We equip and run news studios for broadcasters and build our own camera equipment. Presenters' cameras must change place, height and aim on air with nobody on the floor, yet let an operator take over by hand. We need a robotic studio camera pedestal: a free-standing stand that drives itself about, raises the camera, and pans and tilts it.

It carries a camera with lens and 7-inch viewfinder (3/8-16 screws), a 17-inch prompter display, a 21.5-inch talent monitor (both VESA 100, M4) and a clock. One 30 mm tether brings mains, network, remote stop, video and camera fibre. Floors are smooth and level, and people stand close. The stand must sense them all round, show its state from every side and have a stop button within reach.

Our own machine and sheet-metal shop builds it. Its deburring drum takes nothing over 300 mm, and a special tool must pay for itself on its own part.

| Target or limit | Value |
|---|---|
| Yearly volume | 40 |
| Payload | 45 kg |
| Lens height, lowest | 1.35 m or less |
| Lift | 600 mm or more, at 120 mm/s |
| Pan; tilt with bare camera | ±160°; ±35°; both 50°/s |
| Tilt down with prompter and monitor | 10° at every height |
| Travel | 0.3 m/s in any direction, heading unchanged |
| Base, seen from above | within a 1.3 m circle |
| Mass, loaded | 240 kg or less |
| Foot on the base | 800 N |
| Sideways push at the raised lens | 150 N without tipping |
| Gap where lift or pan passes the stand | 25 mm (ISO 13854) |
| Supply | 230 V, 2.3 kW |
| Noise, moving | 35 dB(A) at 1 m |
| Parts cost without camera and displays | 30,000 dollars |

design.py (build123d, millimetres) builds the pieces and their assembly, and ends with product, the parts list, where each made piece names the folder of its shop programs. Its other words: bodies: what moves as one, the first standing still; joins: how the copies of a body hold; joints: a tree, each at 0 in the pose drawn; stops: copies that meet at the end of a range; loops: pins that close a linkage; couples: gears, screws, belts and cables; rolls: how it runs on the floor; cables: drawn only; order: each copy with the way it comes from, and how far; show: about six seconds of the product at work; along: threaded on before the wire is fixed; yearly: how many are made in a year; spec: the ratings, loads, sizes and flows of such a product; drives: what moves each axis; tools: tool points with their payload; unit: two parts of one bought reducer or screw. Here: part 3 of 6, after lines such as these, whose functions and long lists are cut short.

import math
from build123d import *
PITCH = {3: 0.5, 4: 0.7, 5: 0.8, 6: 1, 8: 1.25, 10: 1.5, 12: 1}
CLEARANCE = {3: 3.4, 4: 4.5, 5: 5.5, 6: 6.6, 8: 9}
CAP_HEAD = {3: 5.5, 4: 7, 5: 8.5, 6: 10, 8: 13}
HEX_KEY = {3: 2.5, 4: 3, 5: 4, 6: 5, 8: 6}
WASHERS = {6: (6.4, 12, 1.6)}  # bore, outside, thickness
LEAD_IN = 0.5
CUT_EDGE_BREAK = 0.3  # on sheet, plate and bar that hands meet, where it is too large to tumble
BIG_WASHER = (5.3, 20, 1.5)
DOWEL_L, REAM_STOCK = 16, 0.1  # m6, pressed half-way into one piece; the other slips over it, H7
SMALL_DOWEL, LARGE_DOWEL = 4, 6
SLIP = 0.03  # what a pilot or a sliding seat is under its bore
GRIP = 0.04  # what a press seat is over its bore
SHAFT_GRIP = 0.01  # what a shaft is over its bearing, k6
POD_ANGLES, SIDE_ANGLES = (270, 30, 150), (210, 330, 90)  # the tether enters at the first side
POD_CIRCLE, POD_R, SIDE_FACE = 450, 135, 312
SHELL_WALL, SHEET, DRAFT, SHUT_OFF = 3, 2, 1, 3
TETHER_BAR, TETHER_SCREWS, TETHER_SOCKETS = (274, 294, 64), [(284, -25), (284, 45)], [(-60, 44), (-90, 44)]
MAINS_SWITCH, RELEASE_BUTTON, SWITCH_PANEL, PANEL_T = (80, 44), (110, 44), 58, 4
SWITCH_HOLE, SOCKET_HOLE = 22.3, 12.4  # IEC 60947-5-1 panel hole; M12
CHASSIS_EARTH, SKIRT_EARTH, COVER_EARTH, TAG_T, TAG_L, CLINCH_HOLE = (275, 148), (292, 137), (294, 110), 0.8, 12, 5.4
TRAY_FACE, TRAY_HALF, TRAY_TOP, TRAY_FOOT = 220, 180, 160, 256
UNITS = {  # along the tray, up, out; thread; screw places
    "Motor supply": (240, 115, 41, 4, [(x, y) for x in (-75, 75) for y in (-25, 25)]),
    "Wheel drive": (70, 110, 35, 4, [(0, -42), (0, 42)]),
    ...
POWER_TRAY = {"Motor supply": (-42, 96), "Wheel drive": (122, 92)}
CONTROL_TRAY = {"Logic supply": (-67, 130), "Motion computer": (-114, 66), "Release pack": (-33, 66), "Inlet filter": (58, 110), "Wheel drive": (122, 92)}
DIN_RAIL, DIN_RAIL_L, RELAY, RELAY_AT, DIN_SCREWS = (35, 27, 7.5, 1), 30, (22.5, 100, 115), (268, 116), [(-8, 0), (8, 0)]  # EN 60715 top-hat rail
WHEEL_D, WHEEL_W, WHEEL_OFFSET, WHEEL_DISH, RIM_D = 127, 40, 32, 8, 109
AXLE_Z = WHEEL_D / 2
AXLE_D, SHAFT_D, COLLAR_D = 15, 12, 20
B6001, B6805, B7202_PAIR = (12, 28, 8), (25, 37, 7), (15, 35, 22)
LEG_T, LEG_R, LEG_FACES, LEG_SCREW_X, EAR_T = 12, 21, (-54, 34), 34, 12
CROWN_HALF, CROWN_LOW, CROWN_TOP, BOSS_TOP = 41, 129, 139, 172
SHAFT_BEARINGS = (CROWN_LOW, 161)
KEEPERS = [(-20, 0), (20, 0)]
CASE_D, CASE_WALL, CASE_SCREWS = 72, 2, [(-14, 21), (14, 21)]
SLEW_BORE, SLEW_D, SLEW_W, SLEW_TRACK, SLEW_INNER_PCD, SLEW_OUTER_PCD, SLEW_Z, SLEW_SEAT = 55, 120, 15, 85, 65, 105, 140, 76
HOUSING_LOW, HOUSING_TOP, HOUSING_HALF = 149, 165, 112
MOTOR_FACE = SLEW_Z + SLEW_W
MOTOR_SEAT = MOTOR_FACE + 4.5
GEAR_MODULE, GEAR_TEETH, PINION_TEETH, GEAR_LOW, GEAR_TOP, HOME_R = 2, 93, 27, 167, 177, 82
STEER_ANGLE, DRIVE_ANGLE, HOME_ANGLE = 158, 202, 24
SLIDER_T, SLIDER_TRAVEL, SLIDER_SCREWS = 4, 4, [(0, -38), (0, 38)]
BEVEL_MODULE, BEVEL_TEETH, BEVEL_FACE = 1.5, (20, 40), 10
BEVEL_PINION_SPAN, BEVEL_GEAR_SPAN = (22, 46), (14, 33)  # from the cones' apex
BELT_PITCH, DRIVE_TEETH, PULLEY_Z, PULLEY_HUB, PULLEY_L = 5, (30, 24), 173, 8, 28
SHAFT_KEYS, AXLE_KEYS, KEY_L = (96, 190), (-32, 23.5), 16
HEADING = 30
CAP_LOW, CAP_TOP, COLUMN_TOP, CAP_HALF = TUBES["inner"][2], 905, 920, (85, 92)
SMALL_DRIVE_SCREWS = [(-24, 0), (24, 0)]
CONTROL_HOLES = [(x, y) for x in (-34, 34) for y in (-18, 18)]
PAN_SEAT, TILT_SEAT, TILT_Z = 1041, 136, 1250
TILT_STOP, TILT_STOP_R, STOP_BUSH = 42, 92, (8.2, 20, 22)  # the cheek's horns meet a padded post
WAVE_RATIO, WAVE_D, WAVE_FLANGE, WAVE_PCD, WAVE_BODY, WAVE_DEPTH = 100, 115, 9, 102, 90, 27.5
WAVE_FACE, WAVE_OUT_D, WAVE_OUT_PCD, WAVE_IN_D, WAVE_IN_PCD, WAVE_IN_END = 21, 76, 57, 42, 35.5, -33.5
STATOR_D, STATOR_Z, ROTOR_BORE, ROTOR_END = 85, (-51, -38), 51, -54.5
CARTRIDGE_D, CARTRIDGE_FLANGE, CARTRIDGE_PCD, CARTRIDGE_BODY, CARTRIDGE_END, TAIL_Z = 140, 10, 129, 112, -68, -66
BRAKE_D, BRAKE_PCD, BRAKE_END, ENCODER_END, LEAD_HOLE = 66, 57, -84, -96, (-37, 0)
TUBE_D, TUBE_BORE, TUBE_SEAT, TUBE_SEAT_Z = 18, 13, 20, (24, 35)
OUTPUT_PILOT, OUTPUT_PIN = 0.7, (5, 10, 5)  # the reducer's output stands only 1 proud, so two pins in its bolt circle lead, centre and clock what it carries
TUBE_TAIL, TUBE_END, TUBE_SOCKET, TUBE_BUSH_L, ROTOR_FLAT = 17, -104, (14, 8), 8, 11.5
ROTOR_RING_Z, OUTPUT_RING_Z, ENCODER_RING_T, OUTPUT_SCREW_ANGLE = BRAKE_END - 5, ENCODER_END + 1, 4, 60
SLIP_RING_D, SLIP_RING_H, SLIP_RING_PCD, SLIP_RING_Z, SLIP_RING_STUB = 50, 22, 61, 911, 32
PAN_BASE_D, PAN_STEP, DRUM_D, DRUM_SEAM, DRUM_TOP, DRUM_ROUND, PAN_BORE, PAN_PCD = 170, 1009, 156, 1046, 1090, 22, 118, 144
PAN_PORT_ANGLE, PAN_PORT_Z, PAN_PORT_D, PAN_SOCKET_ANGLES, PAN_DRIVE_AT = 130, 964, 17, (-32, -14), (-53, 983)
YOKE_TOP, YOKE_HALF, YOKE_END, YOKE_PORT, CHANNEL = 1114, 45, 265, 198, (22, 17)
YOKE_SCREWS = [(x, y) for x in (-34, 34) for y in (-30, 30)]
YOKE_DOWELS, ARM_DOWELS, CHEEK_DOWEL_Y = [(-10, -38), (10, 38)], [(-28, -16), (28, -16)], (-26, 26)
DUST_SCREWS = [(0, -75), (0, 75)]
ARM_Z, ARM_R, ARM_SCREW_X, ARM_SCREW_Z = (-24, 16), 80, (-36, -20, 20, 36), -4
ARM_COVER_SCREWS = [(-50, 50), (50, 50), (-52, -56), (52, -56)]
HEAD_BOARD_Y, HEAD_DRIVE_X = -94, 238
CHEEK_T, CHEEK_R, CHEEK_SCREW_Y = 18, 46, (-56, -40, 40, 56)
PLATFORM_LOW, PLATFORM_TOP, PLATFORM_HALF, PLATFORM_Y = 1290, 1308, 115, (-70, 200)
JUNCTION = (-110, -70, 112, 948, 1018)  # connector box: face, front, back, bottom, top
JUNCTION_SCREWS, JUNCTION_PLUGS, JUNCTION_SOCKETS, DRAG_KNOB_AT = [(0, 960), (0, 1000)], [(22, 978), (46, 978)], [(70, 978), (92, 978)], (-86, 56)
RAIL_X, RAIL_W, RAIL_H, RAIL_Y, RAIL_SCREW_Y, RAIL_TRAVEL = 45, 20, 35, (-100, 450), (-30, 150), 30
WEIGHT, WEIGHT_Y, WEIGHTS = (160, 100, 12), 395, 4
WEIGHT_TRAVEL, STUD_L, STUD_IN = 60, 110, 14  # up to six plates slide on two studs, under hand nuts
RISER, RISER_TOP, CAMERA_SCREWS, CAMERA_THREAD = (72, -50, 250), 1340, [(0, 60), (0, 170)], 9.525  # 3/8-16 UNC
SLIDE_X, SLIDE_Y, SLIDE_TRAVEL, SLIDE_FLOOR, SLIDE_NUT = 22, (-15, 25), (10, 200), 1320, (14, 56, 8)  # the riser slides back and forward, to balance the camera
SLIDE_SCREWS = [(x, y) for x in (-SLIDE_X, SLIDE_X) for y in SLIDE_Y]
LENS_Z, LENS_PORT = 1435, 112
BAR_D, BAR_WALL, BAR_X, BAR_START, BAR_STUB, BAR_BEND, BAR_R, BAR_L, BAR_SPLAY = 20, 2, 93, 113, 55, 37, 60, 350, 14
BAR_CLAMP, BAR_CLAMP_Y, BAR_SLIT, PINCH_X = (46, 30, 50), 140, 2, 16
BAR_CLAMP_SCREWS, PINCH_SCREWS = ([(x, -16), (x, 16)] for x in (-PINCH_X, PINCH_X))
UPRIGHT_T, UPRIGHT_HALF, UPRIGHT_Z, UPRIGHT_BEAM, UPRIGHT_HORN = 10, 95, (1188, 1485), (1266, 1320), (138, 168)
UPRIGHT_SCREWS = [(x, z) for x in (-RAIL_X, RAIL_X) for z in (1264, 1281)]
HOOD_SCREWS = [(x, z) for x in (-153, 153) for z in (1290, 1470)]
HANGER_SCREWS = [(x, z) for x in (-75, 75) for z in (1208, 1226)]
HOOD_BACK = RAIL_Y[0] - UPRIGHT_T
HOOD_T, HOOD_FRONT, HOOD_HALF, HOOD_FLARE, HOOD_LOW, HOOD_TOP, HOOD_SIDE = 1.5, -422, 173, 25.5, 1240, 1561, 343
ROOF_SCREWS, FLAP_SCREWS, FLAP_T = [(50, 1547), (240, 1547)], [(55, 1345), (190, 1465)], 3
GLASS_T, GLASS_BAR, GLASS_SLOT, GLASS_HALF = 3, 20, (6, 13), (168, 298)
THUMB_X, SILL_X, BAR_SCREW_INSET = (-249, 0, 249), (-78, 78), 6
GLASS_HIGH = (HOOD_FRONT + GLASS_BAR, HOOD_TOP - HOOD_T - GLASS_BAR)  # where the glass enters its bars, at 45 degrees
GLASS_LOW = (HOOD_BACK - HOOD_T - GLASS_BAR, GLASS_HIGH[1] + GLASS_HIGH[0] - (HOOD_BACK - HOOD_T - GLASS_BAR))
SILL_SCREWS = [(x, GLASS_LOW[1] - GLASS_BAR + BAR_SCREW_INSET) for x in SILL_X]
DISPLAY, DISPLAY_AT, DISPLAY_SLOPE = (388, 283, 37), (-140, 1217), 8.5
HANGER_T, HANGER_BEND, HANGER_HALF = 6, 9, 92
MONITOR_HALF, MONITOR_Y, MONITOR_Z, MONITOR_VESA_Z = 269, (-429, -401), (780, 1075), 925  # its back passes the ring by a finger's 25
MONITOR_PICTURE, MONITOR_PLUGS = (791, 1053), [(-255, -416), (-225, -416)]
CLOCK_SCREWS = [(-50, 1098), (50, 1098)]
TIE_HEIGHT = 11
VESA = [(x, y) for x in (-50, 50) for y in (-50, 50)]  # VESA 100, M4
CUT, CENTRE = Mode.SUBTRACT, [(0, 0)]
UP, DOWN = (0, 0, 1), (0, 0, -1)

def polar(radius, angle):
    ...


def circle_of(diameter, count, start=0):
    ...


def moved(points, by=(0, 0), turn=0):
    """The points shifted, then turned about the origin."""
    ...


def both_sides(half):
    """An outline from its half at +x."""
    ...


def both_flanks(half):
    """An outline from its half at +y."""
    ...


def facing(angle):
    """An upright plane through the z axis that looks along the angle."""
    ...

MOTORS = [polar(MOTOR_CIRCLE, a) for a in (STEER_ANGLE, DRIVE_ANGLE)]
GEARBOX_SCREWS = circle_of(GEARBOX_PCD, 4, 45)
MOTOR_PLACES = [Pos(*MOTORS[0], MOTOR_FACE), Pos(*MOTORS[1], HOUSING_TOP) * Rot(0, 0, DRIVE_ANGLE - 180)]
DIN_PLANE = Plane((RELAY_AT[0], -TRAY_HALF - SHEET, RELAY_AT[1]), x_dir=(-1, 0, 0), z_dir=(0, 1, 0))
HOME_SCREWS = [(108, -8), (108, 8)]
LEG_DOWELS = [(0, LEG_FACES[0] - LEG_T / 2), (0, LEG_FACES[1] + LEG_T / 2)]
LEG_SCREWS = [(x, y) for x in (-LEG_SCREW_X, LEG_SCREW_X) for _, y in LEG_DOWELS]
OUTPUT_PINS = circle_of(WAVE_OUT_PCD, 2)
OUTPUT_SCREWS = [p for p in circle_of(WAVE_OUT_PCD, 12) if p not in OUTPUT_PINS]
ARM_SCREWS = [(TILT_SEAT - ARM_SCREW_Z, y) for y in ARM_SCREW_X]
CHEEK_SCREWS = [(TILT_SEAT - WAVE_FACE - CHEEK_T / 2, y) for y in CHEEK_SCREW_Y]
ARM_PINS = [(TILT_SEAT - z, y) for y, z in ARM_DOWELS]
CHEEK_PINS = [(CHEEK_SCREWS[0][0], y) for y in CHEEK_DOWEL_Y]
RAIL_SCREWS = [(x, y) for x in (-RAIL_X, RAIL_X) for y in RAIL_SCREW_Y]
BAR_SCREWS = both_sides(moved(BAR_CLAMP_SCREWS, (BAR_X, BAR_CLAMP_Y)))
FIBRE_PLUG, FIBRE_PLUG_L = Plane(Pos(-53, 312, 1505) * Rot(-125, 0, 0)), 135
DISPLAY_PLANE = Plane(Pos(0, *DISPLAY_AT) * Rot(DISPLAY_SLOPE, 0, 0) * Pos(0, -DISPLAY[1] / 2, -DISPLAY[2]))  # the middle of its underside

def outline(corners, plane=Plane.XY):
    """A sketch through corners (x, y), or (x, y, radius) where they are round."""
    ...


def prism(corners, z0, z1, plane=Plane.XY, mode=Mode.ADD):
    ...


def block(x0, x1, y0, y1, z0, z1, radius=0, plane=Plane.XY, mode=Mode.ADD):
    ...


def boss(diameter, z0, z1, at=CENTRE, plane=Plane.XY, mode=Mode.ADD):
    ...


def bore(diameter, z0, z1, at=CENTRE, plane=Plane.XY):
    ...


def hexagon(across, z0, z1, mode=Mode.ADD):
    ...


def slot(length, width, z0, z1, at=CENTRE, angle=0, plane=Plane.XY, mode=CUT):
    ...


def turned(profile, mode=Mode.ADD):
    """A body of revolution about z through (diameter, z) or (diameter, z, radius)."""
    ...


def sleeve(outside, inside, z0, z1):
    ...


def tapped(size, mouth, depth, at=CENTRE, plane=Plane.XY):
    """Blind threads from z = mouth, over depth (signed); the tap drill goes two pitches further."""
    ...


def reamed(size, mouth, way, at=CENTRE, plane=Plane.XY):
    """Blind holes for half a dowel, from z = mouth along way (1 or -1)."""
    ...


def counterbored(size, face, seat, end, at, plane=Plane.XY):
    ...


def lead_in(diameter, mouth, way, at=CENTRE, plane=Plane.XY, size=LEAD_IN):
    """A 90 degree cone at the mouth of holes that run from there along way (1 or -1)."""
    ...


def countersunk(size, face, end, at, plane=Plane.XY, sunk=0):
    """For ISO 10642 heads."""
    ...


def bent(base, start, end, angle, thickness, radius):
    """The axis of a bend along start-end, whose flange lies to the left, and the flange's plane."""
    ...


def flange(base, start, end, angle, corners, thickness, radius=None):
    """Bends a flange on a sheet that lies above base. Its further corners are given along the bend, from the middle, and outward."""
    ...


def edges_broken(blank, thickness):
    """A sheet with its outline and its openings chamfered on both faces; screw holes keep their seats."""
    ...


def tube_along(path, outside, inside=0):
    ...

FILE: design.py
def make_rotor_shaft():
    c, hub, pilot, end, floor = LEAD_IN, ROTOR_BORE - SLIP, WAVE_IN_D + SLIP, ENCODER_END + 6, TAIL_Z + B6805[2]
    journal, tail = B6805[0] + SHAFT_GRIP, B6805[0] - SLIP
    with BuildPart() as shaft:
        turned([(TUBE_D + 2, WAVE_IN_END), (pilot, WAVE_IN_END), (pilot, -30 - c), (pilot + 2 * c, -30), (55, -30), (55, STATOR_Z[1]), (hub, STATOR_Z[1]), (hub, ROTOR_END + c), (hub - 2 * c, ROTOR_END),
                (28, ROTOR_END), (28, floor), (journal, floor), (journal, TAIL_Z), (tail, TAIL_Z - 2), (tail, end + c), (tail - 2 * c, end), (TUBE_D + 2, end)])
        bore(CLEARANCE[3], ROTOR_END, WAVE_IN_END, circle_of(WAVE_IN_PCD, 6))
        block(-10, 10, -B6805[0], -ROTOR_FLAT, end, TAIL_Z - 3, mode=CUT)  # drives the brake's hub
    return shaft.part


def make_brake_body():
    with BuildPart() as body:
        turned([(32, BRAKE_END), (BRAKE_D, BRAKE_END), (BRAKE_D, CARTRIDGE_END), (32, CARTRIDGE_END), (32, CARTRIDGE_END - 2), (50, CARTRIDGE_END - 2), (50, CARTRIDGE_END - 5.3), (32, CARTRIDGE_END - 5.3)])
        bore(CLEARANCE[4], BRAKE_END, CARTRIDGE_END, circle_of(BRAKE_PCD, 3))
    return body.part


def make_brake_disc():
    top, seat = CARTRIDGE_END - 2.15, B6805[0]
    with BuildPart() as disc:
        turned([(seat, top), (48, top), (48, top - 3), (31, top - 3), (31, top - 12), (seat, top - 12)])
        block(-6, 6, -13, -ROTOR_FLAT - SLIP, top - 12, top)
    return disc.part


def make_encoder_body():
    with BuildPart() as body:
        turned([(47, ENCODER_END), (BRAKE_D, ENCODER_END, 1), (BRAKE_D, BRAKE_END), (47, BRAKE_END), (47, BRAKE_END - 5.3), (34, BRAKE_END - 5.3), (34, ENCODER_END + 5.3), (47, ENCODER_END + 5.3)])
        bore(CLEARANCE[4], ENCODER_END, BRAKE_END, circle_of(BRAKE_PCD, 3))
    return body.part


def make_encoder_rotor_ring():
    with BuildPart() as ring:
        sleeve(45, B6805[0], ROTOR_RING_Z, ROTOR_RING_Z + ENCODER_RING_T)
        bore(3, 0, 23, [(0, ROTOR_RING_Z + ENCODER_RING_T / 2)], Plane.XZ)
    return ring.part


def make_encoder_output_ring():
    top = OUTPUT_RING_Z + ENCODER_RING_T
    with BuildPart() as ring:
        turned([(TUBE_TAIL, top), (45, top), (45, OUTPUT_RING_Z), (28, OUTPUT_RING_Z), (28, TUBE_END), (TUBE_TAIL, TUBE_END)])
        bore(5, 0, 15, [(0, TUBE_END + 4)], Plane.XZ)
    return ring.part


def make_slip_ring():
    with BuildPart() as case:
        turned([(0, 0), (72, 0), (72, 3), (SLIP_RING_D, 3), (SLIP_RING_D, SLIP_RING_H, 1), (20.2, SLIP_RING_H), (20.2, 4), (0, 4)])
        bore(CLEARANCE[4], 0, 3, circle_of(SLIP_RING_PCD, 3))
    return case.part


def make_slip_ring_rotor():
    """Its rubber-sleeved stub is pushed into the cable tube, so the leads in there turn with the yoke."""
    stub = TUBE_SOCKET[0] + 0.1
    with BuildPart() as rotor:
        turned([(0, 4.1), (20, 4.1), (20, SLIP_RING_H + 1), (stub, SLIP_RING_H + 1), (stub, SLIP_RING_STUB, 1), (0, SLIP_RING_STUB)])
    return rotor.part


def make_cable_tube():
    (low, high), (socket, depth), seat, c = TUBE_SEAT_Z, TUBE_SOCKET, TUBE_SEAT + GRIP, LEAD_IN
    tail, body, shoulder = TUBE_TAIL - SLIP, TUBE_D - 2 * SLIP, OUTPUT_RING_Z + ENCODER_RING_T
    with BuildPart() as tube:
        turned([(TUBE_BORE, TUBE_END + depth), (socket, TUBE_END + depth), (socket, TUBE_END), (tail - 2 * c, TUBE_END), (tail, TUBE_END + c), (tail, shoulder), (body, shoulder), (body, low - 2), (seat, low), (seat, high - c), (seat - 2 * c, high), (TUBE_BORE, high)])
    return tube.part


def output_seat(top, grip):
    """What a piece needs to sit on a reducer's output and carry the cable tube."""
    bore(WAVE_OUT_D + 0.2, WAVE_FACE - OUTPUT_PILOT, WAVE_FACE)
    bore(40, WAVE_FACE, TUBE_SEAT_Z[0])
    bore(TUBE_SEAT, *TUBE_SEAT_Z)
    lead_in(TUBE_SEAT, TUBE_SEAT_Z[0], 1)
    bore(TUBE_D - 1, TUBE_SEAT_Z[1], top)
    counterbored(4, top, WAVE_FACE + grip, WAVE_FACE, OUTPUT_SCREWS)
    bore(OUTPUT_PIN[0], WAVE_FACE, top, OUTPUT_PINS)


# Head

def make_pan_base():
    top, seat, c = DRUM_SEAM - 0.5, PAN_SEAT - CARTRIDGE_FLANGE, 1
    with BuildPart() as base:
        turned([(PAN_BORE, COLUMN_TOP + c), (PAN_BORE + 2 * c, COLUMN_TOP), (PAN_BASE_D - 2 * c, COLUMN_TOP), (PAN_BASE_D, COLUMN_TOP + c), (PAN_BASE_D, PAN_STEP - 2), (PAN_BASE_D - 4, PAN_STEP), (DRUM_D, PAN_STEP),
                (DRUM_D, top - c), (DRUM_D - 2 * c, top), (CARTRIDGE_D + 2 * c, top), (CARTRIDGE_D, top - c), (CARTRIDGE_D, seat), (PAN_BORE, seat)])
        tapped(8, COLUMN_TOP, 17, circle_of(PAN_PCD, 4))
        tapped(5, seat, -12, circle_of(CARTRIDGE_PCD, 6))
        tapped(4, PAN_BASE_D / 2, -12, JUNCTION_SCREWS, facing(180))
        bore(PAN_PORT_D, 40, PAN_BASE_D, [(0, PAN_PORT_Z)], facing(PAN_PORT_ANGLE))
        bore(7, 40, PAN_BASE_D, [(0, PAN_SEAT + TUBE_END + 4)], facing(OUTPUT_SCREW_ANGLE))  # for the key to the encoder ring's set screw
        for angle in PAN_SOCKET_ANGLES:
            bore(12, PAN_BASE_D / 2 - 13, PAN_BASE_D, [(0, PAN_PORT_Z)], facing(angle))
            bore(12 - PITCH[12], 40, PAN_BASE_D, [(0, PAN_PORT_Z)], facing(angle))
    return base.part


def make_turntable():
    low, top, ceiling = DRUM_SEAM + 0.5 - PAN_SEAT, DRUM_TOP - PAN_SEAT, WAVE_FACE - OUTPUT_PILOT
    with BuildPart() as table:
        turned([(0, ceiling), (DRUM_D - 12, ceiling), (DRUM_D - 12, low), (DRUM_D - 2, low), (DRUM_D, low + 1), (DRUM_D, top, DRUM_ROUND), (0, top)])
        output_seat(top, 20)
        tapped(8, top, -18, YOKE_SCREWS)
        reamed(LARGE_DOWEL, top, -1, YOKE_DOWELS)
    return table.part

def make_yoke_foot():
    width, depth = CHANNEL
    with BuildPart() as foot:
        prism(both_flanks([(-52, YOKE_HALF, 20), (YOKE_END, YOKE_HALF, 6)]), DRUM_TOP, YOKE_TOP)
        slot(YOKE_PORT + width, width, DRUM_TOP, DRUM_TOP + depth, [(YOKE_PORT / 2, 0)])
        slot(width + 18, width, DRUM_TOP, YOKE_TOP, [(YOKE_PORT - 9, 0)])
        counterbored(8, YOKE_TOP, YOKE_TOP - 9, DRUM_TOP, YOKE_SCREWS)
        counterbored(8, DRUM_TOP, DRUM_TOP + 9, YOKE_TOP, ARM_SCREWS)
        reamed(LARGE_DOWEL, DRUM_TOP, 1, YOKE_DOWELS)
        reamed(LARGE_DOWEL, YOKE_TOP, -1, ARM_PINS)
        tapped(4, YOKE_TOP, -10, moved(moved(SMALL_DRIVE_SCREWS, turn=90), (HEAD_DRIVE_X, 0)))
    return foot.part


def arm_body(z0, z1, inset=0, low=YOKE_TOP - TILT_Z, mode=Mode.ADD):
    """A round crown about the tilt axis, with flanks that run down to the yoke's foot."""
    radius, corner = ARM_R - inset, (YOKE_HALF - inset, low)
    touch = polar(radius, math.degrees(math.atan2(corner[1], corner[0]) + math.acos(radius / math.hypot(*corner))))
    with BuildSketch(Plane.XY.offset(z0)) as sketch:
        with BuildLine():
            ThreePointArc(touch, (0, radius), (-touch[0], touch[1]))
            Polyline((-touch[0], touch[1]), (-corner[0], corner[1]), corner, touch)
        make_face()
    extrude(sketch.sketch, z1 - z0, dir=UP, mode=mode)


def make_yoke_arm():
    back, front = ARM_Z
    with BuildPart() as arm:
        arm_body(back, front)
        bore(CARTRIDGE_D, -CARTRIDGE_FLANGE, front)
        lead_in(CARTRIDGE_D, front, -1)
        bore(CARTRIDGE_BODY + 2, back, front)
        bore(5, back, -CARTRIDGE_FLANGE, circle_of(CARTRIDGE_PCD, 6))
        tapped(4, back, 9.5, ARM_COVER_SCREWS)
        tapped(3, back, 6, moved(CONTROL_HOLES, (0, HEAD_BOARD_Y)))
        tapped(8, TILT_Z - YOKE_TOP, -18, [(x, ARM_SCREW_Z) for x in ARM_SCREW_X], Plane.XZ)
        reamed(LARGE_DOWEL, TILT_Z - YOKE_TOP, -1, ARM_DOWELS, Plane.XZ)
        tapped(8, front, -20, [(0, -TILT_STOP_R)])
        tapped(3, front, -7, DUST_SCREWS)
    return arm.part


def make_arm_cover():
    rim, end, low, w = ARM_Z[0], TILT_SEAT - YOKE_END, YOKE_TOP - TILT_Z + 0.5, SHELL_WALL
    with BuildPart() as cover:
        arm_body(end, rim, 0, low)
        fillet(cover.edges().group_by(Axis.Z)[0].sort_by(Axis.Y)[1:], 6)
        arm_body(end + w, rim, w, low, CUT)
        boss(15, end + w, rim, ARM_COVER_SCREWS)
        bore(9, end, rim - 4, ARM_COVER_SCREWS)
        bore(CLEARANCE[4], end, rim, ARM_COVER_SCREWS)
    return cover.part


def make_dust_ring():
    with BuildPart() as ring:
        boss(2 * ARM_R, 0, SHEET)
        bore(CLEARANCE[3], 0, SHEET, DUST_SCREWS)
        bore(WAVE_BODY + 1, 0, SHEET)
    return ring.part


def make_cradle_cheek():
    top, half = PLATFORM_LOW - TILT_Z, CHEEK_SCREW_Y[-1] + 10
    flank, tip = STOP_BUSH[1] / 2, -TILT_STOP_R - 9
    horn = moved([(flank, -50, 9), (flank, tip, 4), (flank + 18, tip, 6)], turn=TILT_STOP)
    with BuildPart() as cheek:
        prism(both_sides([(20, -CHEEK_R, 20), *horn, (half, 10, 15), (half, top)]), WAVE_FACE - OUTPUT_PILOT, WAVE_FACE + CHEEK_T)
        output_seat(WAVE_FACE + CHEEK_T, 11)
        tapped(8, -top, 15, [(y, WAVE_FACE + CHEEK_T / 2) for y in CHEEK_SCREW_Y], Plane.XZ)
        reamed(SMALL_DOWEL, -top, 1, [(y, WAVE_FACE + CHEEK_T / 2) for y in CHEEK_DOWEL_Y], Plane.XZ)
    return cheek.part


def make_platform():
    (front, rear), half, span = PLATFORM_Y, PLATFORM_HALF, (PLATFORM_LOW, PLATFORM_TOP)
    with BuildPart() as platform:
        prism([(-68, front, 8), (half, front, 4), (half, 168, 6), (68, 168, 12), (68, rear, 8), (-68, rear, 8), (-68, 168, 12), (-half, 168, 6), (-half, 100, 6), (-68, 100, 12)], *span)
        bore(CLEARANCE[8], *span, CHEEK_SCREWS)
        slot(RAIL_TRAVEL + CLEARANCE[8], CLEARANCE[8], *span, RAIL_SCREWS, 90)  # the rails slide to balance the load
        bore(6, *span, BAR_SCREWS)
        bore(SMALL_DOWEL, *span, CHEEK_PINS)
        bore(CLEARANCE[6], *span, SLIDE_SCREWS)
    return platform.part


def make_connector_box():
    face, front, back, low, top = JUNCTION
    w = SHELL_WALL
    with BuildPart() as box:
        block(face, -25, front, back, low, top, 6)
        chamfer(box.edges().group_by(Axis.Z)[-1], 1)
        block(face + w, -25 - w, front + w, back - w, low + w, top - w, 3, mode=CUT)
        boss(11, face + 1, -70, JUNCTION_SCREWS, Plane.YZ)
        bore(PAN_BASE_D, low, PAN_STEP + 1)
        bore(DRUM_D + 1, PAN_STEP, top)
        bore(CLEARANCE[4], face, -70, JUNCTION_SCREWS, Plane.YZ)
        bore(SOCKET_HOLE, face, face + w, JUNCTION_PLUGS + JUNCTION_SOCKETS, Plane.YZ)
        slot(26, 3, face, face + w, [(y, 980) for y in (-44, -37, -30)], 90, Plane.YZ)
        for y, z in ((-8, 966), (-8, 992)):  # blanked network ports
            block(y - 14, y, z - 6, z + 6, face, face + 1.5, 1, Plane.YZ, CUT)
        bore(CLEARANCE[4], -back, w - back, moved(UNITS["Pan drive"][4], PAN_DRIVE_AT), Plane.XZ)
        slot(40, 3, -back, w - back, [(x, PAN_DRIVE_AT[1]) for x in (-94, -87, -80)], 90, Plane.XZ)  # air for the pan drive
        bore(SOCKET_HOLE, top - w, top, [DRAG_KNOB_AT])
    return box.part


def make_connector(plugged):
    """An M12 panel socket, bare or with its keyed plug screwed on."""
    plug = [(12, 9), (16, 9), (16, 22), (14, 22), (14, 36), (8, 46), (0, 46)] if plugged else [(12, 10), (9, 10), (9, 4), (0, 4)]
    with BuildPart() as connector:
        turned([(0, -10), (12, -10), (12, 0), (17, 0), (17, 3), (12, 3), *plug])
    return connector.part


def make_drag_knob():
    with BuildPart() as knob:
        boss(12, -10, 0)
        block(-12, 12, -34, 10, 0, 8, 3)
        block(-12, 12, -34, -10, 8, 30, 3)
        boss(7, -18, 10, [(0, 19)], Plane.XZ)
        boss(18, -30, -14, [(0, 19)], Plane.XZ)
    return knob.part


# Payload

def make_balance_rail():
    low = PLATFORM_LOW - RAIL_H
    with BuildPart() as rail:
        block(-RAIL_W / 2, RAIL_W / 2, *RAIL_Y, low, PLATFORM_LOW)
        chamfer(rail.edges(), CUT_EDGE_BREAK)
        tapped(8, PLATFORM_LOW, -16, [(0, y) for y in (*RAIL_SCREW_Y, WEIGHT_Y)])
        tapped(6, -RAIL_Y[0], -18, [(0, z) for x, z in UPRIGHT_SCREWS if x > 0], Plane.XZ)
    return rail.part


def make_counterweight():
    width, length, thickness = WEIGHT
    with BuildPart() as weight:
        block(-width / 2, width / 2, -length / 2, length / 2, 0, thickness, 10)
        slot(WEIGHT_TRAVEL + CLEARANCE[8], CLEARANCE[8], 0, thickness, [(-RAIL_X, 0), (RAIL_X, 0)], 90)
    return weight.part


def make_camera_riser():
    """A sliding plate: a nut bar lies in each of its two stepped slots."""
    (width, front, rear), (back, forward) = RISER, SLIDE_TRAVEL
    slots, run = [(x, (sum(SLIDE_Y) + forward - back) / 2) for x in (-SLIDE_X, SLIDE_X)], back + forward
    with BuildPart() as riser:
        block(-width / 2, width / 2, front, rear, PLATFORM_TOP, RISER_TOP, 8)
        slot(SLIDE_Y[1] - SLIDE_Y[0] + 7 + run, 7, PLATFORM_TOP, SLIDE_FLOOR, slots, 90)
        slot(SLIDE_NUT[1] + 1 + run, SLIDE_NUT[0] + 1, SLIDE_FLOOR, RISER_TOP, slots, 90)
        bore(10.5, PLATFORM_TOP, RISER_TOP, CAMERA_SCREWS)
        bore(16, PLATFORM_TOP, SLIDE_FLOOR, CAMERA_SCREWS)
    return riser.part


def make_slide_nut():
    width, length, thickness = SLIDE_NUT
    with BuildPart() as nut:
        slot(length, width, 0, thickness, [(0, sum(SLIDE_Y) / 2)], 90, mode=Mode.ADD)
        bore(6, 0, thickness, [(0, y) for y in SLIDE_Y])
    return nut.part


def make_bar_clamp(slit=True):
    x, z, y = (size / 2 for size in BAR_CLAMP)
    with BuildPart() as clamp:
        block(-x, x, -z, z, -y, y, 2, Plane.XZ)
        bore(BAR_D, -y, y, plane=Plane.XZ)
        lead_in(BAR_D, -y, 1, plane=Plane.XZ)
        bore(CLEARANCE[6], -z, z, BAR_CLAMP_SCREWS)
        bore(CLEARANCE[6], -z, 0, PINCH_SCREWS)
        bore(6, 0, z, PINCH_SCREWS)
        if slit:
            block(0, x, -y, y, -BAR_SLIT / 2, BAR_SLIT / 2, mode=CUT)
    return clamp.part


def bar_path():
    """Back along y, then down toward the operator's hand."""
    arc = [(0, BAR_STUB + y, z - BAR_R) for z, y in (polar(BAR_R, k * BAR_BEND / 2) for k in range(3))]
    end = Vector(arc[2]) + Vector(0, *polar(BAR_L, -BAR_BEND))
    return Wire([Edge.make_line((0, 0, 0), arc[0]), Edge.make_three_point_arc(*arc), Edge.make_line(arc[2], end)])


def make_pan_bar():
    with BuildPart() as bar:
        tube_along(bar_path(), BAR_D, BAR_D - 2 * BAR_WALL)
    return bar.part


def make_zoom_grip():
    with BuildPart() as grip:
        turned([(BAR_D, -165), (34, -165, 2), (34, -140), (28, -136), (28, -110), (34, -100), (32, 12, 10), (0, 12), (0, 0), (BAR_D, 0)])
        block(-17, 17, 11, 27, -125, -65, 5)  # thumb rocker and return buttons
        boss(22, -22, 22, [(21, -82)], Plane.YZ)
        boss(14, 14, 32, [(0, -152)], Plane.XZ)
    return grip.part


def make_focus_grip():
    with BuildPart() as grip:
        turned([(BAR_D, -165), (34, -165, 2), (34, -110), (30, -104), (30, 12, 10), (0, 12), (0, 0), (BAR_D, 0)])
        boss(50, -20, 20, [(36, -135)], Plane.YZ)
        boss(66, -42, -20, [(36, -135)], Plane.YZ)  # focus wheel
    return grip.part


def prompter_upright_blank():
    """Its horns carry the hood beside the bends."""
    (low, top), (under, over), (inner, outer) = UPRIGHT_Z, UPRIGHT_BEAM, UPRIGHT_HORN
    with BuildPart() as upright:
        prism(both_sides([(UPRIGHT_HALF, low, 8), (UPRIGHT_HALF, under, 8), (outer, under, 6), (outer, top, 6), (inner, top, 6), (inner, over, 15)]), 0, UPRIGHT_T)
        countersunk(6, UPRIGHT_T, 0, UPRIGHT_SCREWS)
        bore(5, 0, UPRIGHT_T, HOOD_SCREWS)
        bore(6, 0, UPRIGHT_T, HANGER_SCREWS)
        bore(11, 0, UPRIGHT_T, SILL_SCREWS)
    return upright.part


def make_prompter_upright():
    return edges_broken(prompter_upright_blank(), UPRIGHT_T)


def display_hanger_blank():
    t, r, half, bed = HANGER_T, HANGER_BEND, HANGER_HALF, DISPLAY_PLANE.offset(-HANGER_T)
    cos, sin = polar(1, DISPLAY_SLOPE)
    rear, front = (HOOD_BACK - t - r - bed.origin.Y + (t + r) * sin) / cos, (MONITOR_Y[1] + t + r - bed.origin.Y - r * sin) / cos
    with BuildPart() as hanger:
        prism(both_sides([(half - 6, front), (half - 6, front + 12, 3), (half, front + 12), (half, rear - 40), (half - 6, rear - 40, 3), (half - 6, rear)]), 0, t, bed)
        flange(bed, (6 - half, rear), (half - 6, rear), 90 - DISPLAY_SLOPE, both_sides([(half - 6, 46, 5)]), t, r)
        flange(bed, (half - 6, front), (6 - half, front), DISPLAY_SLOPE - 90, both_sides([(half - 6, 60, 20), (64, 276, 8)]), t, r)
        reach = (rear - front - 52) / 2
        for start, end in (((half, rear - 40), (half, front + 12)), ((-half, front + 12), (-half, rear - 40))):
            flange(bed, start, end, -90, both_sides([(reach, 20, 5)]), t, r)
        bore(CLEARANCE[4], 0, t, VESA, bed)
        bore(CLEARANCE[6], -HOOD_BACK, t - HOOD_BACK, HANGER_SCREWS, Plane.XZ)
        bore(CLEARANCE[4], -MONITOR_Y[1] - t, -MONITOR_Y[1], moved(VESA, (0, MONITOR_VESA_Z)) + CLOCK_SCREWS, Plane.XZ)
    return hanger.part


def make_display_hanger():
    return edges_broken(display_hanger_blank(), HANGER_T)


def make_prompter_display():
    width, length, height = DISPLAY
    with BuildPart() as display:
        block(-width / 2, width / 2, -length / 2, length / 2, height - 22, height, 6)
        chamfer(display.edges().group_by(Axis.Z)[-1], 1.5)
        block(4 - width / 2, width / 2 - 4, 22 - length / 2, length / 2 - 30, 0, height - 22, 6)
        block(-169, 169, -125, 125, height - 2, height, mode=CUT)
        for side in (-1, 1):
            block(side * (width / 2 - 52), side * width / 2, -length / 2, 34 - length / 2, height - 19, height - 5, mode=CUT)
        bore(4, 0, 10, VESA)
        for y, half in ((100, 8), (-5, 7), (-62, 4), (-76, 4), (-90, 4), (-104, 4)):  # sockets and menu keys along its side
            block(y - half, y + half, 4, 11, 4 - width / 2, 6 - width / 2, 1, Plane.YZ, CUT)
    return display.part


def make_cue_lamp():
    with BuildPart() as lamp:
        block(-26, 26, -17, 17, 0, 14, 4)
    return lamp.part


def make_screen(width, height):
    with BuildPart() as screen:
        block(-width / 2, width / 2, -height / 2, height / 2, 0, 1.5)
    return screen.part


def bowed_case(half, low, high, sag, y0, y1):
    with BuildSketch(Plane.XZ.offset(-y1)) as sketch:
        with BuildLine():
            Polyline((half, low), (half, high), (-half, high), (-half, low))
            ThreePointArc((-half, low), (0, low - sag), (half, low))
        make_face()
        fillet(sketch.vertices(), 5)
    extrude(sketch.sketch, y1 - y0, dir=(0, -1, 0))


def make_talent_monitor():
    front, back = MONITOR_Y
    with BuildPart() as monitor:
        bowed_case(MONITOR_HALF, *MONITOR_Z, 30, front, back - 3)
        chamfer(monitor.edges().group_by(Axis.Y)[0], 1.5)
        block(-200, 200, 810, 1040, -back, 3 - back, 15, Plane.XZ)
        block(-239, 239, *MONITOR_PICTURE, -front - 2, -front, plane=Plane.XZ, mode=CUT)
        slot(50, 4, -back, 1.5 - back, [(side * x, 1000) for side in (-1, 1) for x in range(100, 181, 16)], 90, Plane.XZ)
        bore(4, -back, 10 - back, moved(VESA, (0, MONITOR_VESA_Z)), Plane.XZ)
        boss(9, MONITOR_Z[1], MONITOR_Z[1] + 26, MONITOR_PLUGS)  # video plugs
    return monitor.part


def make_clock():
    with BuildPart() as clock:
        bowed_case(196, 1061, 1144, 17, -460, -430)
        chamfer(clock.edges().group_by(Axis.Y)[0], 1.5)
        block(-150, 150, 1076, 1126, -MONITOR_Y[1], 430, 6, Plane.XZ)
        block(-184, 122, 1068, 1134, 458, 460, plane=Plane.XZ, mode=CUT)
        block(-453, -437, 1090, 1130, -196, -195, 3, Plane.YZ, CUT)  # side key
        bore(4, -MONITOR_Y[1], 10 - MONITOR_Y[1], CLOCK_SCREWS, Plane.XZ)
    return clock.part


def hood_edge(side):
    return [(side * HOOD_HALF, HOOD_TOP), (side * HOOD_HALF, HOOD_LOW)][::side]


def hood_side(side):
    """The outside of a hood's side: x runs forward from the bend, y is the height, and z points out on the left side, in on the right."""
    plane = bent(Plane.XZ.offset(-HOOD_BACK), *hood_edge(side), 90 - HOOD_FLARE, HOOD_T, HOOD_T)[1]
    return Plane((plane.origin.X, plane.origin.Y, 0), x_dir=plane.y_dir, z_dir=plane.z_dir * side)


def hood_blank():
    back, half = Plane.XZ.offset(-HOOD_BACK), (HOOD_TOP - HOOD_LOW) / 2
    with BuildPart() as hood:
        block(-HOOD_HALF, HOOD_HALF, HOOD_LOW, HOOD_TOP, 0, HOOD_T, plane=back)
        for side in (-1, 1):
            corners = [(side * half, 25, 5), (side * (26 - half), HOOD_SIDE - 10, 5), (-side * half, HOOD_SIDE, 2)][::side]
            flange(back, *hood_edge(side), 90 - HOOD_FLARE, corners, HOOD_T)
            bore(CLEARANCE[5], 0, side * HOOD_T, ROOF_SCREWS, hood_side(side))
            bore(CLINCH_HOLE, 0, side * HOOD_T, FLAP_SCREWS, hood_side(side))
        bore(LENS_PORT, 0, HOOD_T, [(0, LENS_Z)], back)
        bore(CLEARANCE[5], 0, HOOD_T, HOOD_SCREWS + SILL_SCREWS, back)
    return hood.part


def make_hood():
    return edges_broken(hood_blank(), HOOD_T)


def hood_roof_blank():
    t, top = HOOD_T, Plane.XY.offset(HOOD_TOP - HOOD_T)
    rear, front = [tuple(hood_side(1).from_local_coords((s, 0, 3 * t)))[:2] for s in (5, HOOD_SIDE - 8)]
    half = math.dist(rear, front) / 2
    with BuildPart() as roof:
        prism(both_sides([(rear[0] - 6, HOOD_BACK - t - 0.3), rear, front, (front[0], HOOD_FRONT)]), 0, t, top)
        for side in (-1, 1):
            flange(top, *[(side * rear[0], rear[1]), (side * front[0], front[1])][::side], -90, both_sides([(half, 20, 3)]), t)
            bore(CLINCH_HOLE, side * t, side * 2 * t, ROOF_SCREWS, hood_side(side))
        bore(CLEARANCE[4], 0, t, [(x, HOOD_FRONT + BAR_SCREW_INSET) for x in THUMB_X], top)
    return roof.part


def make_hood_roof():
    return edges_broken(hood_roof_blank(), HOOD_T)


def make_hood_flap():
    with BuildPart() as flap:
        prism([(2, 1223, 12), (212, 1197, 65), (HOOD_SIDE + 3, HOOD_TOP, 2), (322, HOOD_TOP, 3), (300, 1520, 20), (62, 1476, 110), (2, 1320, 60)], 0, FLAP_T)
        bore(CLEARANCE[5], 0, FLAP_T, FLAP_SCREWS)
    return flap.part


def glass_bar_section():
    """A square with a slot along its diagonal, which opens at the origin."""
    width, depth = GLASS_SLOT
    with BuildSketch() as section:
        add(outline([(0, 0), (GLASS_BAR, 0, 1), (GLASS_BAR, GLASS_BAR, 1), (0, GLASS_BAR, 1)]))
        add(outline(moved(both_flanks([(-1, width / 2), (depth, width / 2, 0.5)]), turn=45)), mode=CUT)
    return section.sketch


def glass_bar(half, screws):
    with BuildPart() as bar:
        extrude(Plane.YZ.offset(-half) * glass_bar_section(), 2 * half, dir=(1, 0, 0))
        tapped(4, GLASS_BAR, -8, [(x, GLASS_BAR - BAR_SCREW_INSET) for x in screws])
    return bar.part


def make_top_glass_bar():
    return glass_bar(GLASS_HALF[1], THUMB_X)


def make_bottom_glass_bar():
    return glass_bar(GLASS_HALF[0], SILL_X)


def make_glass_channel(half):
    width, depth = GLASS_SLOT
    with BuildPart() as channel:
        prism(moved(both_flanks([(depth, width / 2, 0.6), (3, width / 2), (3, GLASS_T / 2), (depth - 1.5, GLASS_T / 2)]), turn=45), -half, half, Plane.YZ)
    return channel.part


def make_beam_splitter():
    lap, length = GLASS_SLOT[1] - 1.5, math.dist(GLASS_LOW, GLASS_HIGH)
    with BuildPart() as glass:
        prism(both_sides([(GLASS_HALF[0] + 4, -lap, 3), (GLASS_HALF[1] + 8, length + lap, 3)]), -GLASS_T / 2, GLASS_T / 2)
    return glass.part


def make_tripod_adapter():
    with BuildPart() as adapter:
        block(-40, 40, -35, 245, RISER_TOP, 1358, 8)
        block(-32, 32, -25, 40, 1358, 1366, 4)
        block(-32, 32, 205, 240, 1358, 1366, 4)
        block(-62, -38, 90, 195, 1346, 1355, 4)  # release lever
        bore(CAMERA_THREAD, RISER_TOP, RISER_TOP + 15, CAMERA_SCREWS)
    return adapter.part


def make_camera():
    with BuildPart() as camera:
        prism([(-30, 1366, 6), (55, 1366), (80, 1410, 15), (165, 1410, 15), (205, 1366), (275, 1366, 14), (275, 1445), (258, 1525), (274, 1528), (274, 1540), (40, 1530, 20), (-30, 1505, 12)], -62, 62, Plane.YZ)
        for side in (-1, 1):
            prism([(20, 1440, 6), (266, 1440, 6), (246, 1520, 6), (20, 1514, 6)], side * 62, side * 66, Plane.YZ)  # side covers
            boss(13, side * 62, side * 67, [(250, 1400), (222, 1400)], Plane.YZ)
            for y in (60, 130, 200):
                block(y, y + 1.5, 1440, 1520, side * 65, side * 66, plane=Plane.YZ, mode=CUT)  # seams between the covers
            bore(5, side * 65, side * 66, [(32, 1450), (32, 1504), (250, 1450), (236, 1508)], Plane.YZ)
        prism([(135, 1530), (135, 1604, 18), (-40, 1604, 10), (-40, 1578), (-12, 1508), (14, 1515), (0, 1582, 6), (110, 1582, 8), (110, 1530)], -15, 15, Plane.YZ)  # handle
        block(-35, 35, 170, 240, 1532, 1564, 5)  # viewfinder shoe
        prism([(84, 1412), (72, 1384, 5), (178, 1384, 5), (160, 1412)], -48, 48, Plane.YZ)  # shoulder pad
        boss(78, 30, 42, [(0, LENS_Z)], Plane.XZ)
        prism([(262, 1482), (300, 1478, 6), (330, 1500, 8), (312, 1526, 8), (256, 1522)], -70, -36, Plane.YZ)  # fibre socket
        boss(20, 0, 85, plane=FIBRE_PLUG)  # its plug, and the plug's boot
        boss(15, 85, FIBRE_PLUG_L, plane=FIBRE_PLUG)
        boss(11, -288, -270, [(x, z) for x in (-40, -14, 14, 40) for z in (1395, 1425)], Plane.XZ)
    return camera.part


def make_lens():
    with BuildPart() as lens:
        turned([(0, 0), (66, 0), (66, 22), (80, 24), (80, 50), (76, 50), (76, 56), (86, 58), (86, 100), (82, 100), (82, 106), (94, 110), (94, 146), (102, 150), (102, 166), (92, 166), (88, 156), (0, 160)])
        block(-82, -36, -36, 34, 6, 54, 14)  # zoom and focus servo
    return lens.part


def make_tally_lamp():
    with BuildPart() as lamp:
        turned([(0, 0), (28, 0), (28, 6), (66, 6, 2), (66, 41, 4), (0, 41)])
    return lamp.part


def make_viewfinder_arm():
    with BuildPart() as arm:
        prism([(165, 1564), (365, 1572, 10), (372, 1622, 12), (250, 1616), (165, 1600, 8)], -72, 72, Plane.YZ)
        boss(34, -100, 100, [(345, 1602)], Plane.YZ)
        for side in (-1, 1):
            slot(225, 40, side * 100, side * 110, [(428, 1638)], 23.5, Plane.YZ, Mode.ADD)
            slot(110, 12, side * 100, side * 110, [(428, 1638)], 23.5, Plane.YZ)
            boss(52, side * 100, side * 116, [(345, 1602), (511, 1674)], Plane.YZ)
            boss(24, side * 116, side * 124, [(345, 1602), (511, 1674)], Plane.YZ)
            bore(12, side * 122, side * 124, [(345, 1602), (511, 1674)], Plane.YZ)
    return arm.part


def make_viewfinder():
    with BuildPart() as finder:
        prism([(452, 1596, 12), (530, 1590, 14), (590, 1640, 10), (615, 1735), (640, 1738), (634, 1762), (520, 1742, 10)], -100, 100, Plane.YZ)
        prism([(600, 1630), (575, 1645), (598, 1730), (630, 1730)], -86, 86, Plane.YZ, CUT)
        for side in (-1, 1):
            bore(6, side * 99, side * 100, [(470, 1606), (530, 1604), (536, 1730), (596, 1738)], Plane.YZ)  # case screws
            prism([(556, 1610), (557.5, 1610), (579.5, 1755), (578, 1755)], side * 99, side * 100, Plane.YZ, CUT)  # the hood's seam
        for side in (-1, 1):  # grab handles
            with BuildLine() as rail:
                FilletPolyline(*[(side * x, y, z) for x, y, z in ((92, 590, 1718), (128, 640, 1705), (124, 572, 1598), (92, 510, 1604))], radius=12)
            tube_along(rail.wire(), 10)
    return finder.part


def make_viewfinder_tally():
    with BuildPart() as tally:
        block(-24, 24, -28, 28, 0, 10, 5)
    return tally.part


# Fasteners

def shank(size, length):
    return [(size, -length + 0.12 * size), (0.76 * size, -length), (0, -length)]


def make_cap_screw(size, length):
    head = CAP_HEAD.get(size, 1.5 * size)
    with BuildPart() as screw:
        turned([(0, size), (0.9 * head, size), (head, 0.9 * size), (head, 0), (size, 0), *shank(size, length)])
        hexagon(HEX_KEY.get(size, 8), 0.45 * size, size, CUT)
    return screw.part


def make_button_screw(size, length):
    with BuildPart() as screw:
        turned([(0, 0.55 * size), (0.85 * size, 0.55 * size), (1.55 * size, 0.32 * size), (1.9 * size, 0.08 * size), (1.9 * size, 0), (size, 0), *shank(size, length)])
        hexagon(0.62 * size, 0.15 * size, size, CUT)
    return screw.part


def make_countersunk_screw(size, length):
    with BuildPart() as screw:
        turned([(0, 0), (2.24 * size, 0), (size, -0.62 * size), *shank(size, length)])
        hexagon(0.62 * size, -0.44 * size, 0, CUT)
    return screw.part


def make_set_screw(size, length):
    with BuildPart() as screw:
        turned([(0, 0), (size, 0), *shank(size, length)])
        hexagon(size / 2, -0.44 * size, 0, CUT)
    return screw.part


def make_stud(size, length):
    with BuildPart() as stud:
        turned([(0, 0), (0.76 * size, 0), (size, -0.12 * size), *shank(size, length)])
    return stud.part


def make_knurled_nut():
    with BuildPart() as nut:
        turned([(8, 0), (16, 0), (16, 10.4), (32, 10.4), (32, 18.4), (8, 18.4)])
    return nut.part


def make_thumb_screw():
    with BuildPart() as screw:
        turned([(0, 15), (16, 15, 1), (16, 8, 1), (8, 8), (8, 0), (4, 0), *shank(4, 8)])
    return screw.part


def make_dowel(size, length):
    c = size / 10
    with BuildPart() as dowel:
        turned([(0, 0), (size - 2 * c, 0), (size, c), (size, length - c), (size - 2 * c, length), (0, length)])
    return dowel.part


def make_diamond_pin(size):
    """Its shank is a press fit, r6; its free half is relieved to two lands, at +y and -y."""
    seat, half = size + 0.02, DOWEL_L / 2
    with BuildPart() as pin:
        turned([(0, 0), (size - 1, 0), (seat, LEAD_IN), (seat, half - LEAD_IN), (size - 0.01, half), (size - 0.01, DOWEL_L - 1), (size - 1, DOWEL_L), (0, DOWEL_L)])
        for turn in (0, 180):
            prism(moved([(0.42 * size, 0), (0.06 * size, 0.6 * size), (size, 0.6 * size), (size, -0.6 * size), (0.06 * size, -0.6 * size)], turn=turn), half, DOWEL_L, mode=CUT)
    return pin.part


def make_output_pin():
    size, length, stud = OUTPUT_PIN
    with BuildPart() as pin:
        turned([(0, length), (size - 1.2, length), (size - 0.01, length - 2), (size - 0.01, 0), (4, 0), *shank(4, stud)])
        hexagon(2.5, length - 3, length, CUT)
    return pin.part


def make_standoff(size, height, stud):
    with BuildPart() as standoff:
        hexagon(CAP_HEAD[size], 0, height)
        boss(size, -stud, 0)
        bore(size, height - 2 * size, height)
    return standoff.part


def make_insert(size, length):
    with BuildPart() as insert:
        sleeve(size + 1, size, -length, 0)
    return insert.part


def make_clinch_nut():
    with BuildPart() as nut:
        turned([(4, -0.9), (CLINCH_HOLE, -0.9), (CLINCH_HOLE, 0), (7.9, 0), (7.9, 2), (4, 2)])
    return nut.part


def make_washer(size):
    inside, outside, thickness = WASHERS[size]
    with BuildPart() as washer:
        sleeve(outside, inside, 0, thickness)
    return washer.part


def make_cable_tie():
    with BuildPart() as tie:
        block(-9.5, 9.5, -9.5, 9.5, 0, 2, 2)
        block(-5, 5, -5, 5, 2, 5)
        boss(14, -2.4, 2.4, [(0, TIE_HEIGHT)], Plane.XZ)
        bore(11.5, -5, 5, [(0, TIE_HEIGHT)], Plane.XZ)
    return tie.part


def make_panel_nut():
    with BuildPart() as nut:
        hexagon(15, 0, 3)
        bore(12, 0, 3)
    return nut.part


# Putting it together: each copy gets its place, its body and its step

PLACES, BODIES, JOINS, JOINTS, COUPLES, LOOPS, DRIVES, WHEELS = {}, {"base": []}, [], [], [], [], [], []
HERE = Location()
ROBOT = Rot(0, 0, HEADING)
PODS = [Rot(0, 0, a) * Pos(POD_CIRCLE, 0, 0) for a in POD_ANGLES]
SIDES = [Rot(0, 0, a) for a in SIDE_ANGLES]
PAN = ROBOT * Pos(0, 0, PAN_SEAT)
TILT_PLANE = Plane((TILT_SEAT, 0, TILT_Z), x_dir=(0, -1, 0), z_dir=(-1, 0, 0))
TILT = ROBOT * TILT_PLANE.location
CHAINS = {"front": ROBOT, "rear": ROBOT * Rot(0, 0, 180)}
TIES = {"Prompter display-1": DISPLAY_PLANE.location * Pos(-DISPLAY[0] / 2, 122, 25) * Rot(0, -90, 0), "Balance rail-1": Pos(-RAIL_X - RAIL_W / 2, 20, PLATFORM_LOW - RAIL_H / 2) * Rot(0, -90, 0)}
RIGHT, LEFT, BACK, FRONT = (1, 0, 0), (-1, 0, 0), (0, 1, 0), (0, -1, 0)


def point(frame, at):
    return [round(v, 3) for v in (frame * Pos(*at)).position]


def direction(frame, way):
    return [round(v, 6) for v in (frame * Pos(*way)).position - frame.position]


def seats(points, z, side=1, plane=Plane.XY):
    return [plane.location * Pos(x, y, z) * Rot(0 if side > 0 else 180, 0, 0) for x, y in points]


def earth_seat(at, z, side=1):
    return Pos(*at, z) * Rot(0, 0, 90) * Rot(0 if side > 0 else 180, 0, 0)


def hinge(name, on, frame, at=(0, 0, 0), axis=UP, **more):
    JOINTS.append({"name": name, "type": "hinge", "on": on, "moves": name, "at": point(frame, at), "axis": direction(frame, axis), **more})


class Bench:
    """A sub-assembly with its own frame, and the steps that build it."""

    def __init__(self, name, frame=HERE, body="base"):
        self.name, self.frame, self.body, self.steps = name, frame, body, []

    def also(self, piece, place=HERE, body=None, **joins):
        """One more copy in the last step."""
        PLACES.setdefault(piece, []).append(self.frame * place)
        copy = f"{piece}-{len(PLACES[piece])}"
        BODIES.setdefault(body or self.body, []).append(copy)
        JOINS.extend([copy, other, kind] for kind, other in joins.items())
        self.steps[-1]["put"].append(copy)
        return copy

    def step(self, way, travel):
        if isinstance(way, str):
            how = {"in_place": way}
        elif isinstance(way, list):
            how = {"path": [direction(self.frame, move) for move in way]}
        else:
            how = {"from": direction(self.frame, way), "travel": travel}
        self.steps.append({"put": [], **(how if any("put" in s for s in self.steps) else {})})

    def put(self, piece, place=HERE, way=UP, travel=150, body=None, **joins):
        self.step(way, travel)
        return self.also(piece, place, body, **joins)

    def fix(self, piece, points, z, side=1, plane=Plane.XY, body=None, way=None, **joins):
        """Fasteners that seat at z, and come from that side of the plane."""
        self.step(way or tuple(plane.z_dir * side), float(piece.partition("x")[2] if piece[-1].isdigit() and "x" in piece else 12) + 2)
        return [self.also(piece, place, body, **joins) for place in seats(points, z, side, plane)]

    def set_screw(self, hub, shaft, z, body):
        self.fix("Set screw M5x5", [(0, z)], shaft / 2 + 5, 1, Plane(hub * Plane.XZ.location), body)

    def dowels(self, size, points, z, side, holder, body=None):
        """Pressed into the holder's face at z, from that side."""
        self.fix(f"Dowel {size}x{DOWEL_L}", points, z - side * DOWEL_L / 2, side, body=body, press=holder)

    def dowel_pair(self, size, points, z, holder, body=None):
        """A round pin locates, and a diamond pin clocks without binding on their distance."""
        (x0, y0), (x1, y1) = points
        self.dowels(size, points[:1], z, 1, holder, body)
        self.also(f"Diamond pin {size}x{DOWEL_L}", Pos(x1, y1, z - DOWEL_L / 2) * Rot(0, 0, math.degrees(math.atan2(y1 - y0, x1 - x0))), body, press=holder)

    def bearing(self, size, place, way, bodies, shaft=None):
        outer = self.put(f"Bearing {size} outer ring", place, way, body=bodies[0])
        return outer, self.also(f"Bearing {size} inner ring", place, bodies[1], **({"press": shaft} if shaft else {}))

    def earth(self, at, z, side=1, screw="Button screw M4x6"):
        """A ring terminal under a screw of its own, on a spot that is masked from the paint."""
        self.put("Earth tag", earth_seat(at, z, side), (0, 0, side), 10)
        self.fix(screw, [at], z + side * TAG_T, side)

    def take(self, other, way=UP, travel=250):
        self.steps.append({"group": other.name, "steps": other.steps})
        self.step(way, travel)
        self.steps[-1]["put"].append("@" + other.name)

def build_module(k):
    steer, wheel, spindle, steer_motor, drive_motor = (f"{name} {k + 1}" for name in ("steer", "wheel", "drive shaft", "steering motor", "wheel motor"))
    fork = Rot(0, 0, -POD_ANGLES[k])  # all wheels roll along x
    axle_place = Pos(0, 0, AXLE_Z) * Rot(-90, 0, 0) * Rot(0, 0, 180 / BEVEL_TEETH[1])

    top = Bench(f"crown {k + 1}", PODS[k] * fork, steer)
    # Each 6001 is pressed onto its shaft, k6, by its inner ring; the outer ring is a push fit, H7
    spool = Bench(f"spindle {k + 1}", PODS[k] * fork, spindle)
    shaft = spool.put("Drive shaft")
    for z, way in zip(SHAFT_BEARINGS, (DOWN, UP)):
        spool.bearing("6001", Pos(0, 0, z), way, (steer, spindle), shaft=shaft)
    crown = top.put("Fork crown")
    top.dowels(SMALL_DOWEL, LEG_DOWELS, CROWN_LOW + 1, -1, crown)
    top.take(spool, DOWN)
    top.fix("Big washer", KEEPERS, CROWN_LOW, -1)
    top.fix("Button screw M5x12", KEEPERS, CROWN_LOW - BIG_WASHER[2], -1)
    top.put("Pinion spacer", HERE, DOWN, body=spindle)
    top.put("Shaft key", Pos(0, 0, SHAFT_KEYS[0]), RIGHT, body=spindle, press=shaft)
    bevel_pinion = top.put("Bevel pinion", Pos(0, 0, AXLE_Z), DOWN, body=spindle)
    top.set_screw(Pos(0, 0, AXLE_Z), SHAFT_D, BEVEL_PINION_SPAN[1] - 5, spindle)

    low = Bench(f"axle {k + 1}", PODS[k] * fork, wheel)
    axle = low.put("Axle", axle_place)
    for z in AXLE_KEYS:
        low.put("Axle key", axle_place * Pos(0, 0, z), tuple(direction(axle_place, RIGHT)), press=axle)
    hub = low.put("Wheel hub", axle_place * Pos(0, 0, -WHEEL_OFFSET), FRONT, press=axle)
    tyre = low.put("Tyre", axle_place * Pos(0, 0, -WHEEL_OFFSET), FRONT, glue=hub)
    bevel_gear = low.put("Bevel gear", axle_place, BACK)
    low.set_screw(axle_place, AXLE_D, BEVEL_GEAR_SPAN[1] - 5, wheel)
    low.put("Gear shim", axle_place * Pos(0, 0, BEVEL_GEAR_SPAN[1]), BACK)
    legs = [Pos(0, face, AXLE_Z) * Rot(0, 0, turn) * Plane.XZ.location for face, turn in zip(LEG_FACES, (0, 180))]
    cup = Bench(f"bevel case {k + 1}", PODS[k] * fork * legs[1], steer)
    case = cup.put("Bevel case")
    cup.fix("Insert M4x8", CASE_SCREWS, 0, press=case)
    low.take(cup, BACK)
    for place, way in zip(legs, (FRONT, BACK)):
        low.bearing("6001", place, way, (steer, wheel), shaft=axle)
        low.put("Fork leg", place, way, body=steer)
    low.fix("Cap screw M4x20", CASE_SCREWS, LEG_T, 1, Plane(legs[1]), steer)

    b = Bench(f"wheel module {k + 1}", PODS[k])
    b.put("Module housing")
    b.put("Slewing bearing outer ring", Pos(0, 0, SLEW_Z), DOWN)
    b.also("Slewing bearing inner ring", Pos(0, 0, SLEW_Z) * fork, steer)
    b.fix("Cap screw M5x20", circle_of(SLEW_OUTER_PCD, 8), SLEW_Z + 5.4, -1)
    b.take(top, DOWN)
    b.fix("Cap screw M5x12", circle_of(SLEW_INNER_PCD, 4, 45), SLEW_Z - 5.5, -1, Plane(fork), steer)
    b.take(low, [direction(fork, move) for move in ((0, 0, -11.5), (0, -5, 0), (0, 0, -130))])
    b.fix("Cap screw M6x20", LEG_SCREWS, CROWN_LOW + 1 - EAR_T, -1, Plane(fork), steer)
    rolled = STEER_ANGLE + POD_ANGLES[k]
    mesh, slider = Rot(0, 0, STEER_ANGLE + 180 + (180 + rolled * GEAR_TEETH) / PINION_TEETH % (360 / PINION_TEETH)), Plane(MOTOR_PLACES[1])
    motors = [[b.put("Gearmotor", MOTOR_PLACES[0], DOWN), b.also("Gearmotor shaft", MOTOR_PLACES[0] * mesh, steer_motor)]]
    b.fix("Cap screw M5x12", moved(GEARBOX_SCREWS, MOTORS[0]), MOTOR_SEAT)
    b.put("Motor slider", MOTOR_PLACES[1])
    motors.append([b.put("Braked gearmotor", MOTOR_PLACES[1], DOWN), b.also("Braked gearmotor shaft", MOTOR_PLACES[1], drive_motor)])
    b.fix("Cap screw M5x12", GEARBOX_SCREWS, SLIDER_T, 1, slider)
    b.put("Shaft key", fork * Pos(0, 0, SHAFT_KEYS[1]), tuple(direction(fork, RIGHT)), 20, spindle, press=shaft)
    driven = b.put("Shaft pulley", fork * Pos(0, 0, PULLEY_Z), body=spindle)
    b.set_screw(fork, SHAFT_D, PULLEY_Z + PULLEY_HUB / 2, spindle)
    on_motor = MOTOR_PLACES[1] * Pos(0, 0, PULLEY_Z - HOUSING_TOP)
    driver = b.put("Motor pulley", on_motor, body=drive_motor)
    b.set_screw(on_motor, SHAFT_D, PULLEY_HUB / 2, drive_motor)
    pinion = b.put("Steering pinion", Pos(*MOTORS[0]) * mesh, body=steer_motor)
    b.set_screw(Pos(*MOTORS[0]) * mesh, SHAFT_D, GEAR_TOP + 9, steer_motor)
    gear = b.put("Steering gear", fork, body=steer)
    b.fix("Cap screw M5x30", circle_of(SLEW_INNER_PCD, 4), GEAR_TOP, 1, Plane(fork), steer)
    belt = b.put("Wheel belt", Pos(0, 0, PULLEY_Z + (PULLEY_HUB + PULLEY_L) / 2) * Rot(0, 0, DRIVE_ANGLE), "wound")  # endless: it slides on together with the motor's pulley
    b.fix("Washer M6", SLIDER_SCREWS, SLIDER_T, 1, slider)
    b.fix("Cap screw M6x20", SLIDER_SCREWS, SLIDER_T + WASHERS[6][2], 1, slider)  # tightened with the belt taut
    b.put("Home sensor", Rot(0, 0, HOME_ANGLE))
    b.fix("Button screw M4x12", moved(HOME_SCREWS, turn=HOME_ANGLE), HOUSING_TOP + 4)

    hinge(steer, "base", PODS[k], (0, 0, SLEW_Z))
    hinge(wheel, steer, PODS[k] * fork, (0, -WHEEL_OFFSET, AXLE_Z), BACK)
    hinge(spindle, steer, PODS[k], (0, 0, SLEW_Z))
    hinge(steer_motor, "base", PODS[k], (*MOTORS[0], MOTOR_FACE))
    hinge(drive_motor, "base", PODS[k], (*MOTORS[1], MOTOR_FACE))
    COUPLES.extend([{"follows": steer_motor, "drive": steer, "ratio": -GEAR_TEETH / PINION_TEETH, "between": [pinion, gear]},
                    {"follows": spindle, "drive": wheel, "ratio": -BEVEL_TEETH[1] / BEVEL_TEETH[0], "between": [bevel_pinion, bevel_gear]},
                    {"follows": drive_motor, "drive": spindle, "between": [driver, driven], "belt": belt}])  # the wheel motor also follows the steering
    DRIVES.extend([{"joint": steer, "by": motors[0], "rated": 15, "peak": 30, "speed": 180},
                   {"joint": wheel, "by": motors[1], "rated": 12, "peak": 20, "speed": 300, "with": steer}])
    WHEELS.append([wheel, tyre])
    return b


def build_tray(k):
    piece, layout = ("Power tray", POWER_TRAY) if k else ("Control tray", CONTROL_TRAY)
    b = Bench(f"tray {k + 1}", SIDES[k])
    sheet = b.put(piece)
    if not k:
        b.fix("Clinch nut M4", DIN_SCREWS, -SHEET, -1, DIN_PLANE, press=sheet)
        rail = b.put("DIN rail", DIN_PLANE.location, RIGHT)
        b.fix("Button screw M4x6", DIN_SCREWS, DIN_RAIL[3], 1, DIN_PLANE)
    for unit, at in layout.items():
        b.put(unit, *seats([at], TRAY_FACE, 1, Plane.YZ), RIGHT)
        b.fix("Button screw M4x8", moved(UNITS[unit][4], at), TRAY_FACE - SHEET, -1, Plane.YZ)
    if not k:
        b.put("Safety relay", DIN_PLANE.location, RIGHT, clamp=rail)  # by its own spring clip
    return b


def build_tether_panel():
    b, front = Bench("tether panel", SIDES[0]), TETHER_BAR[1]
    b.put("Tether clamp")
    b.fix("Panel socket", TETHER_SOCKETS, front, 1, Plane.YZ)
    for piece, nut, at in (("Mains switch", "Switch nut", MAINS_SWITCH), ("Release button", "Panel nut", RELEASE_BUTTON)):
        b.fix(piece, [at], front, 1, Plane.YZ, way=[(40, 0, 0)])
        b.fix(nut, [at], front - PANEL_T, -1, Plane.YZ, way=[(-40, 0, 0)])
    return b
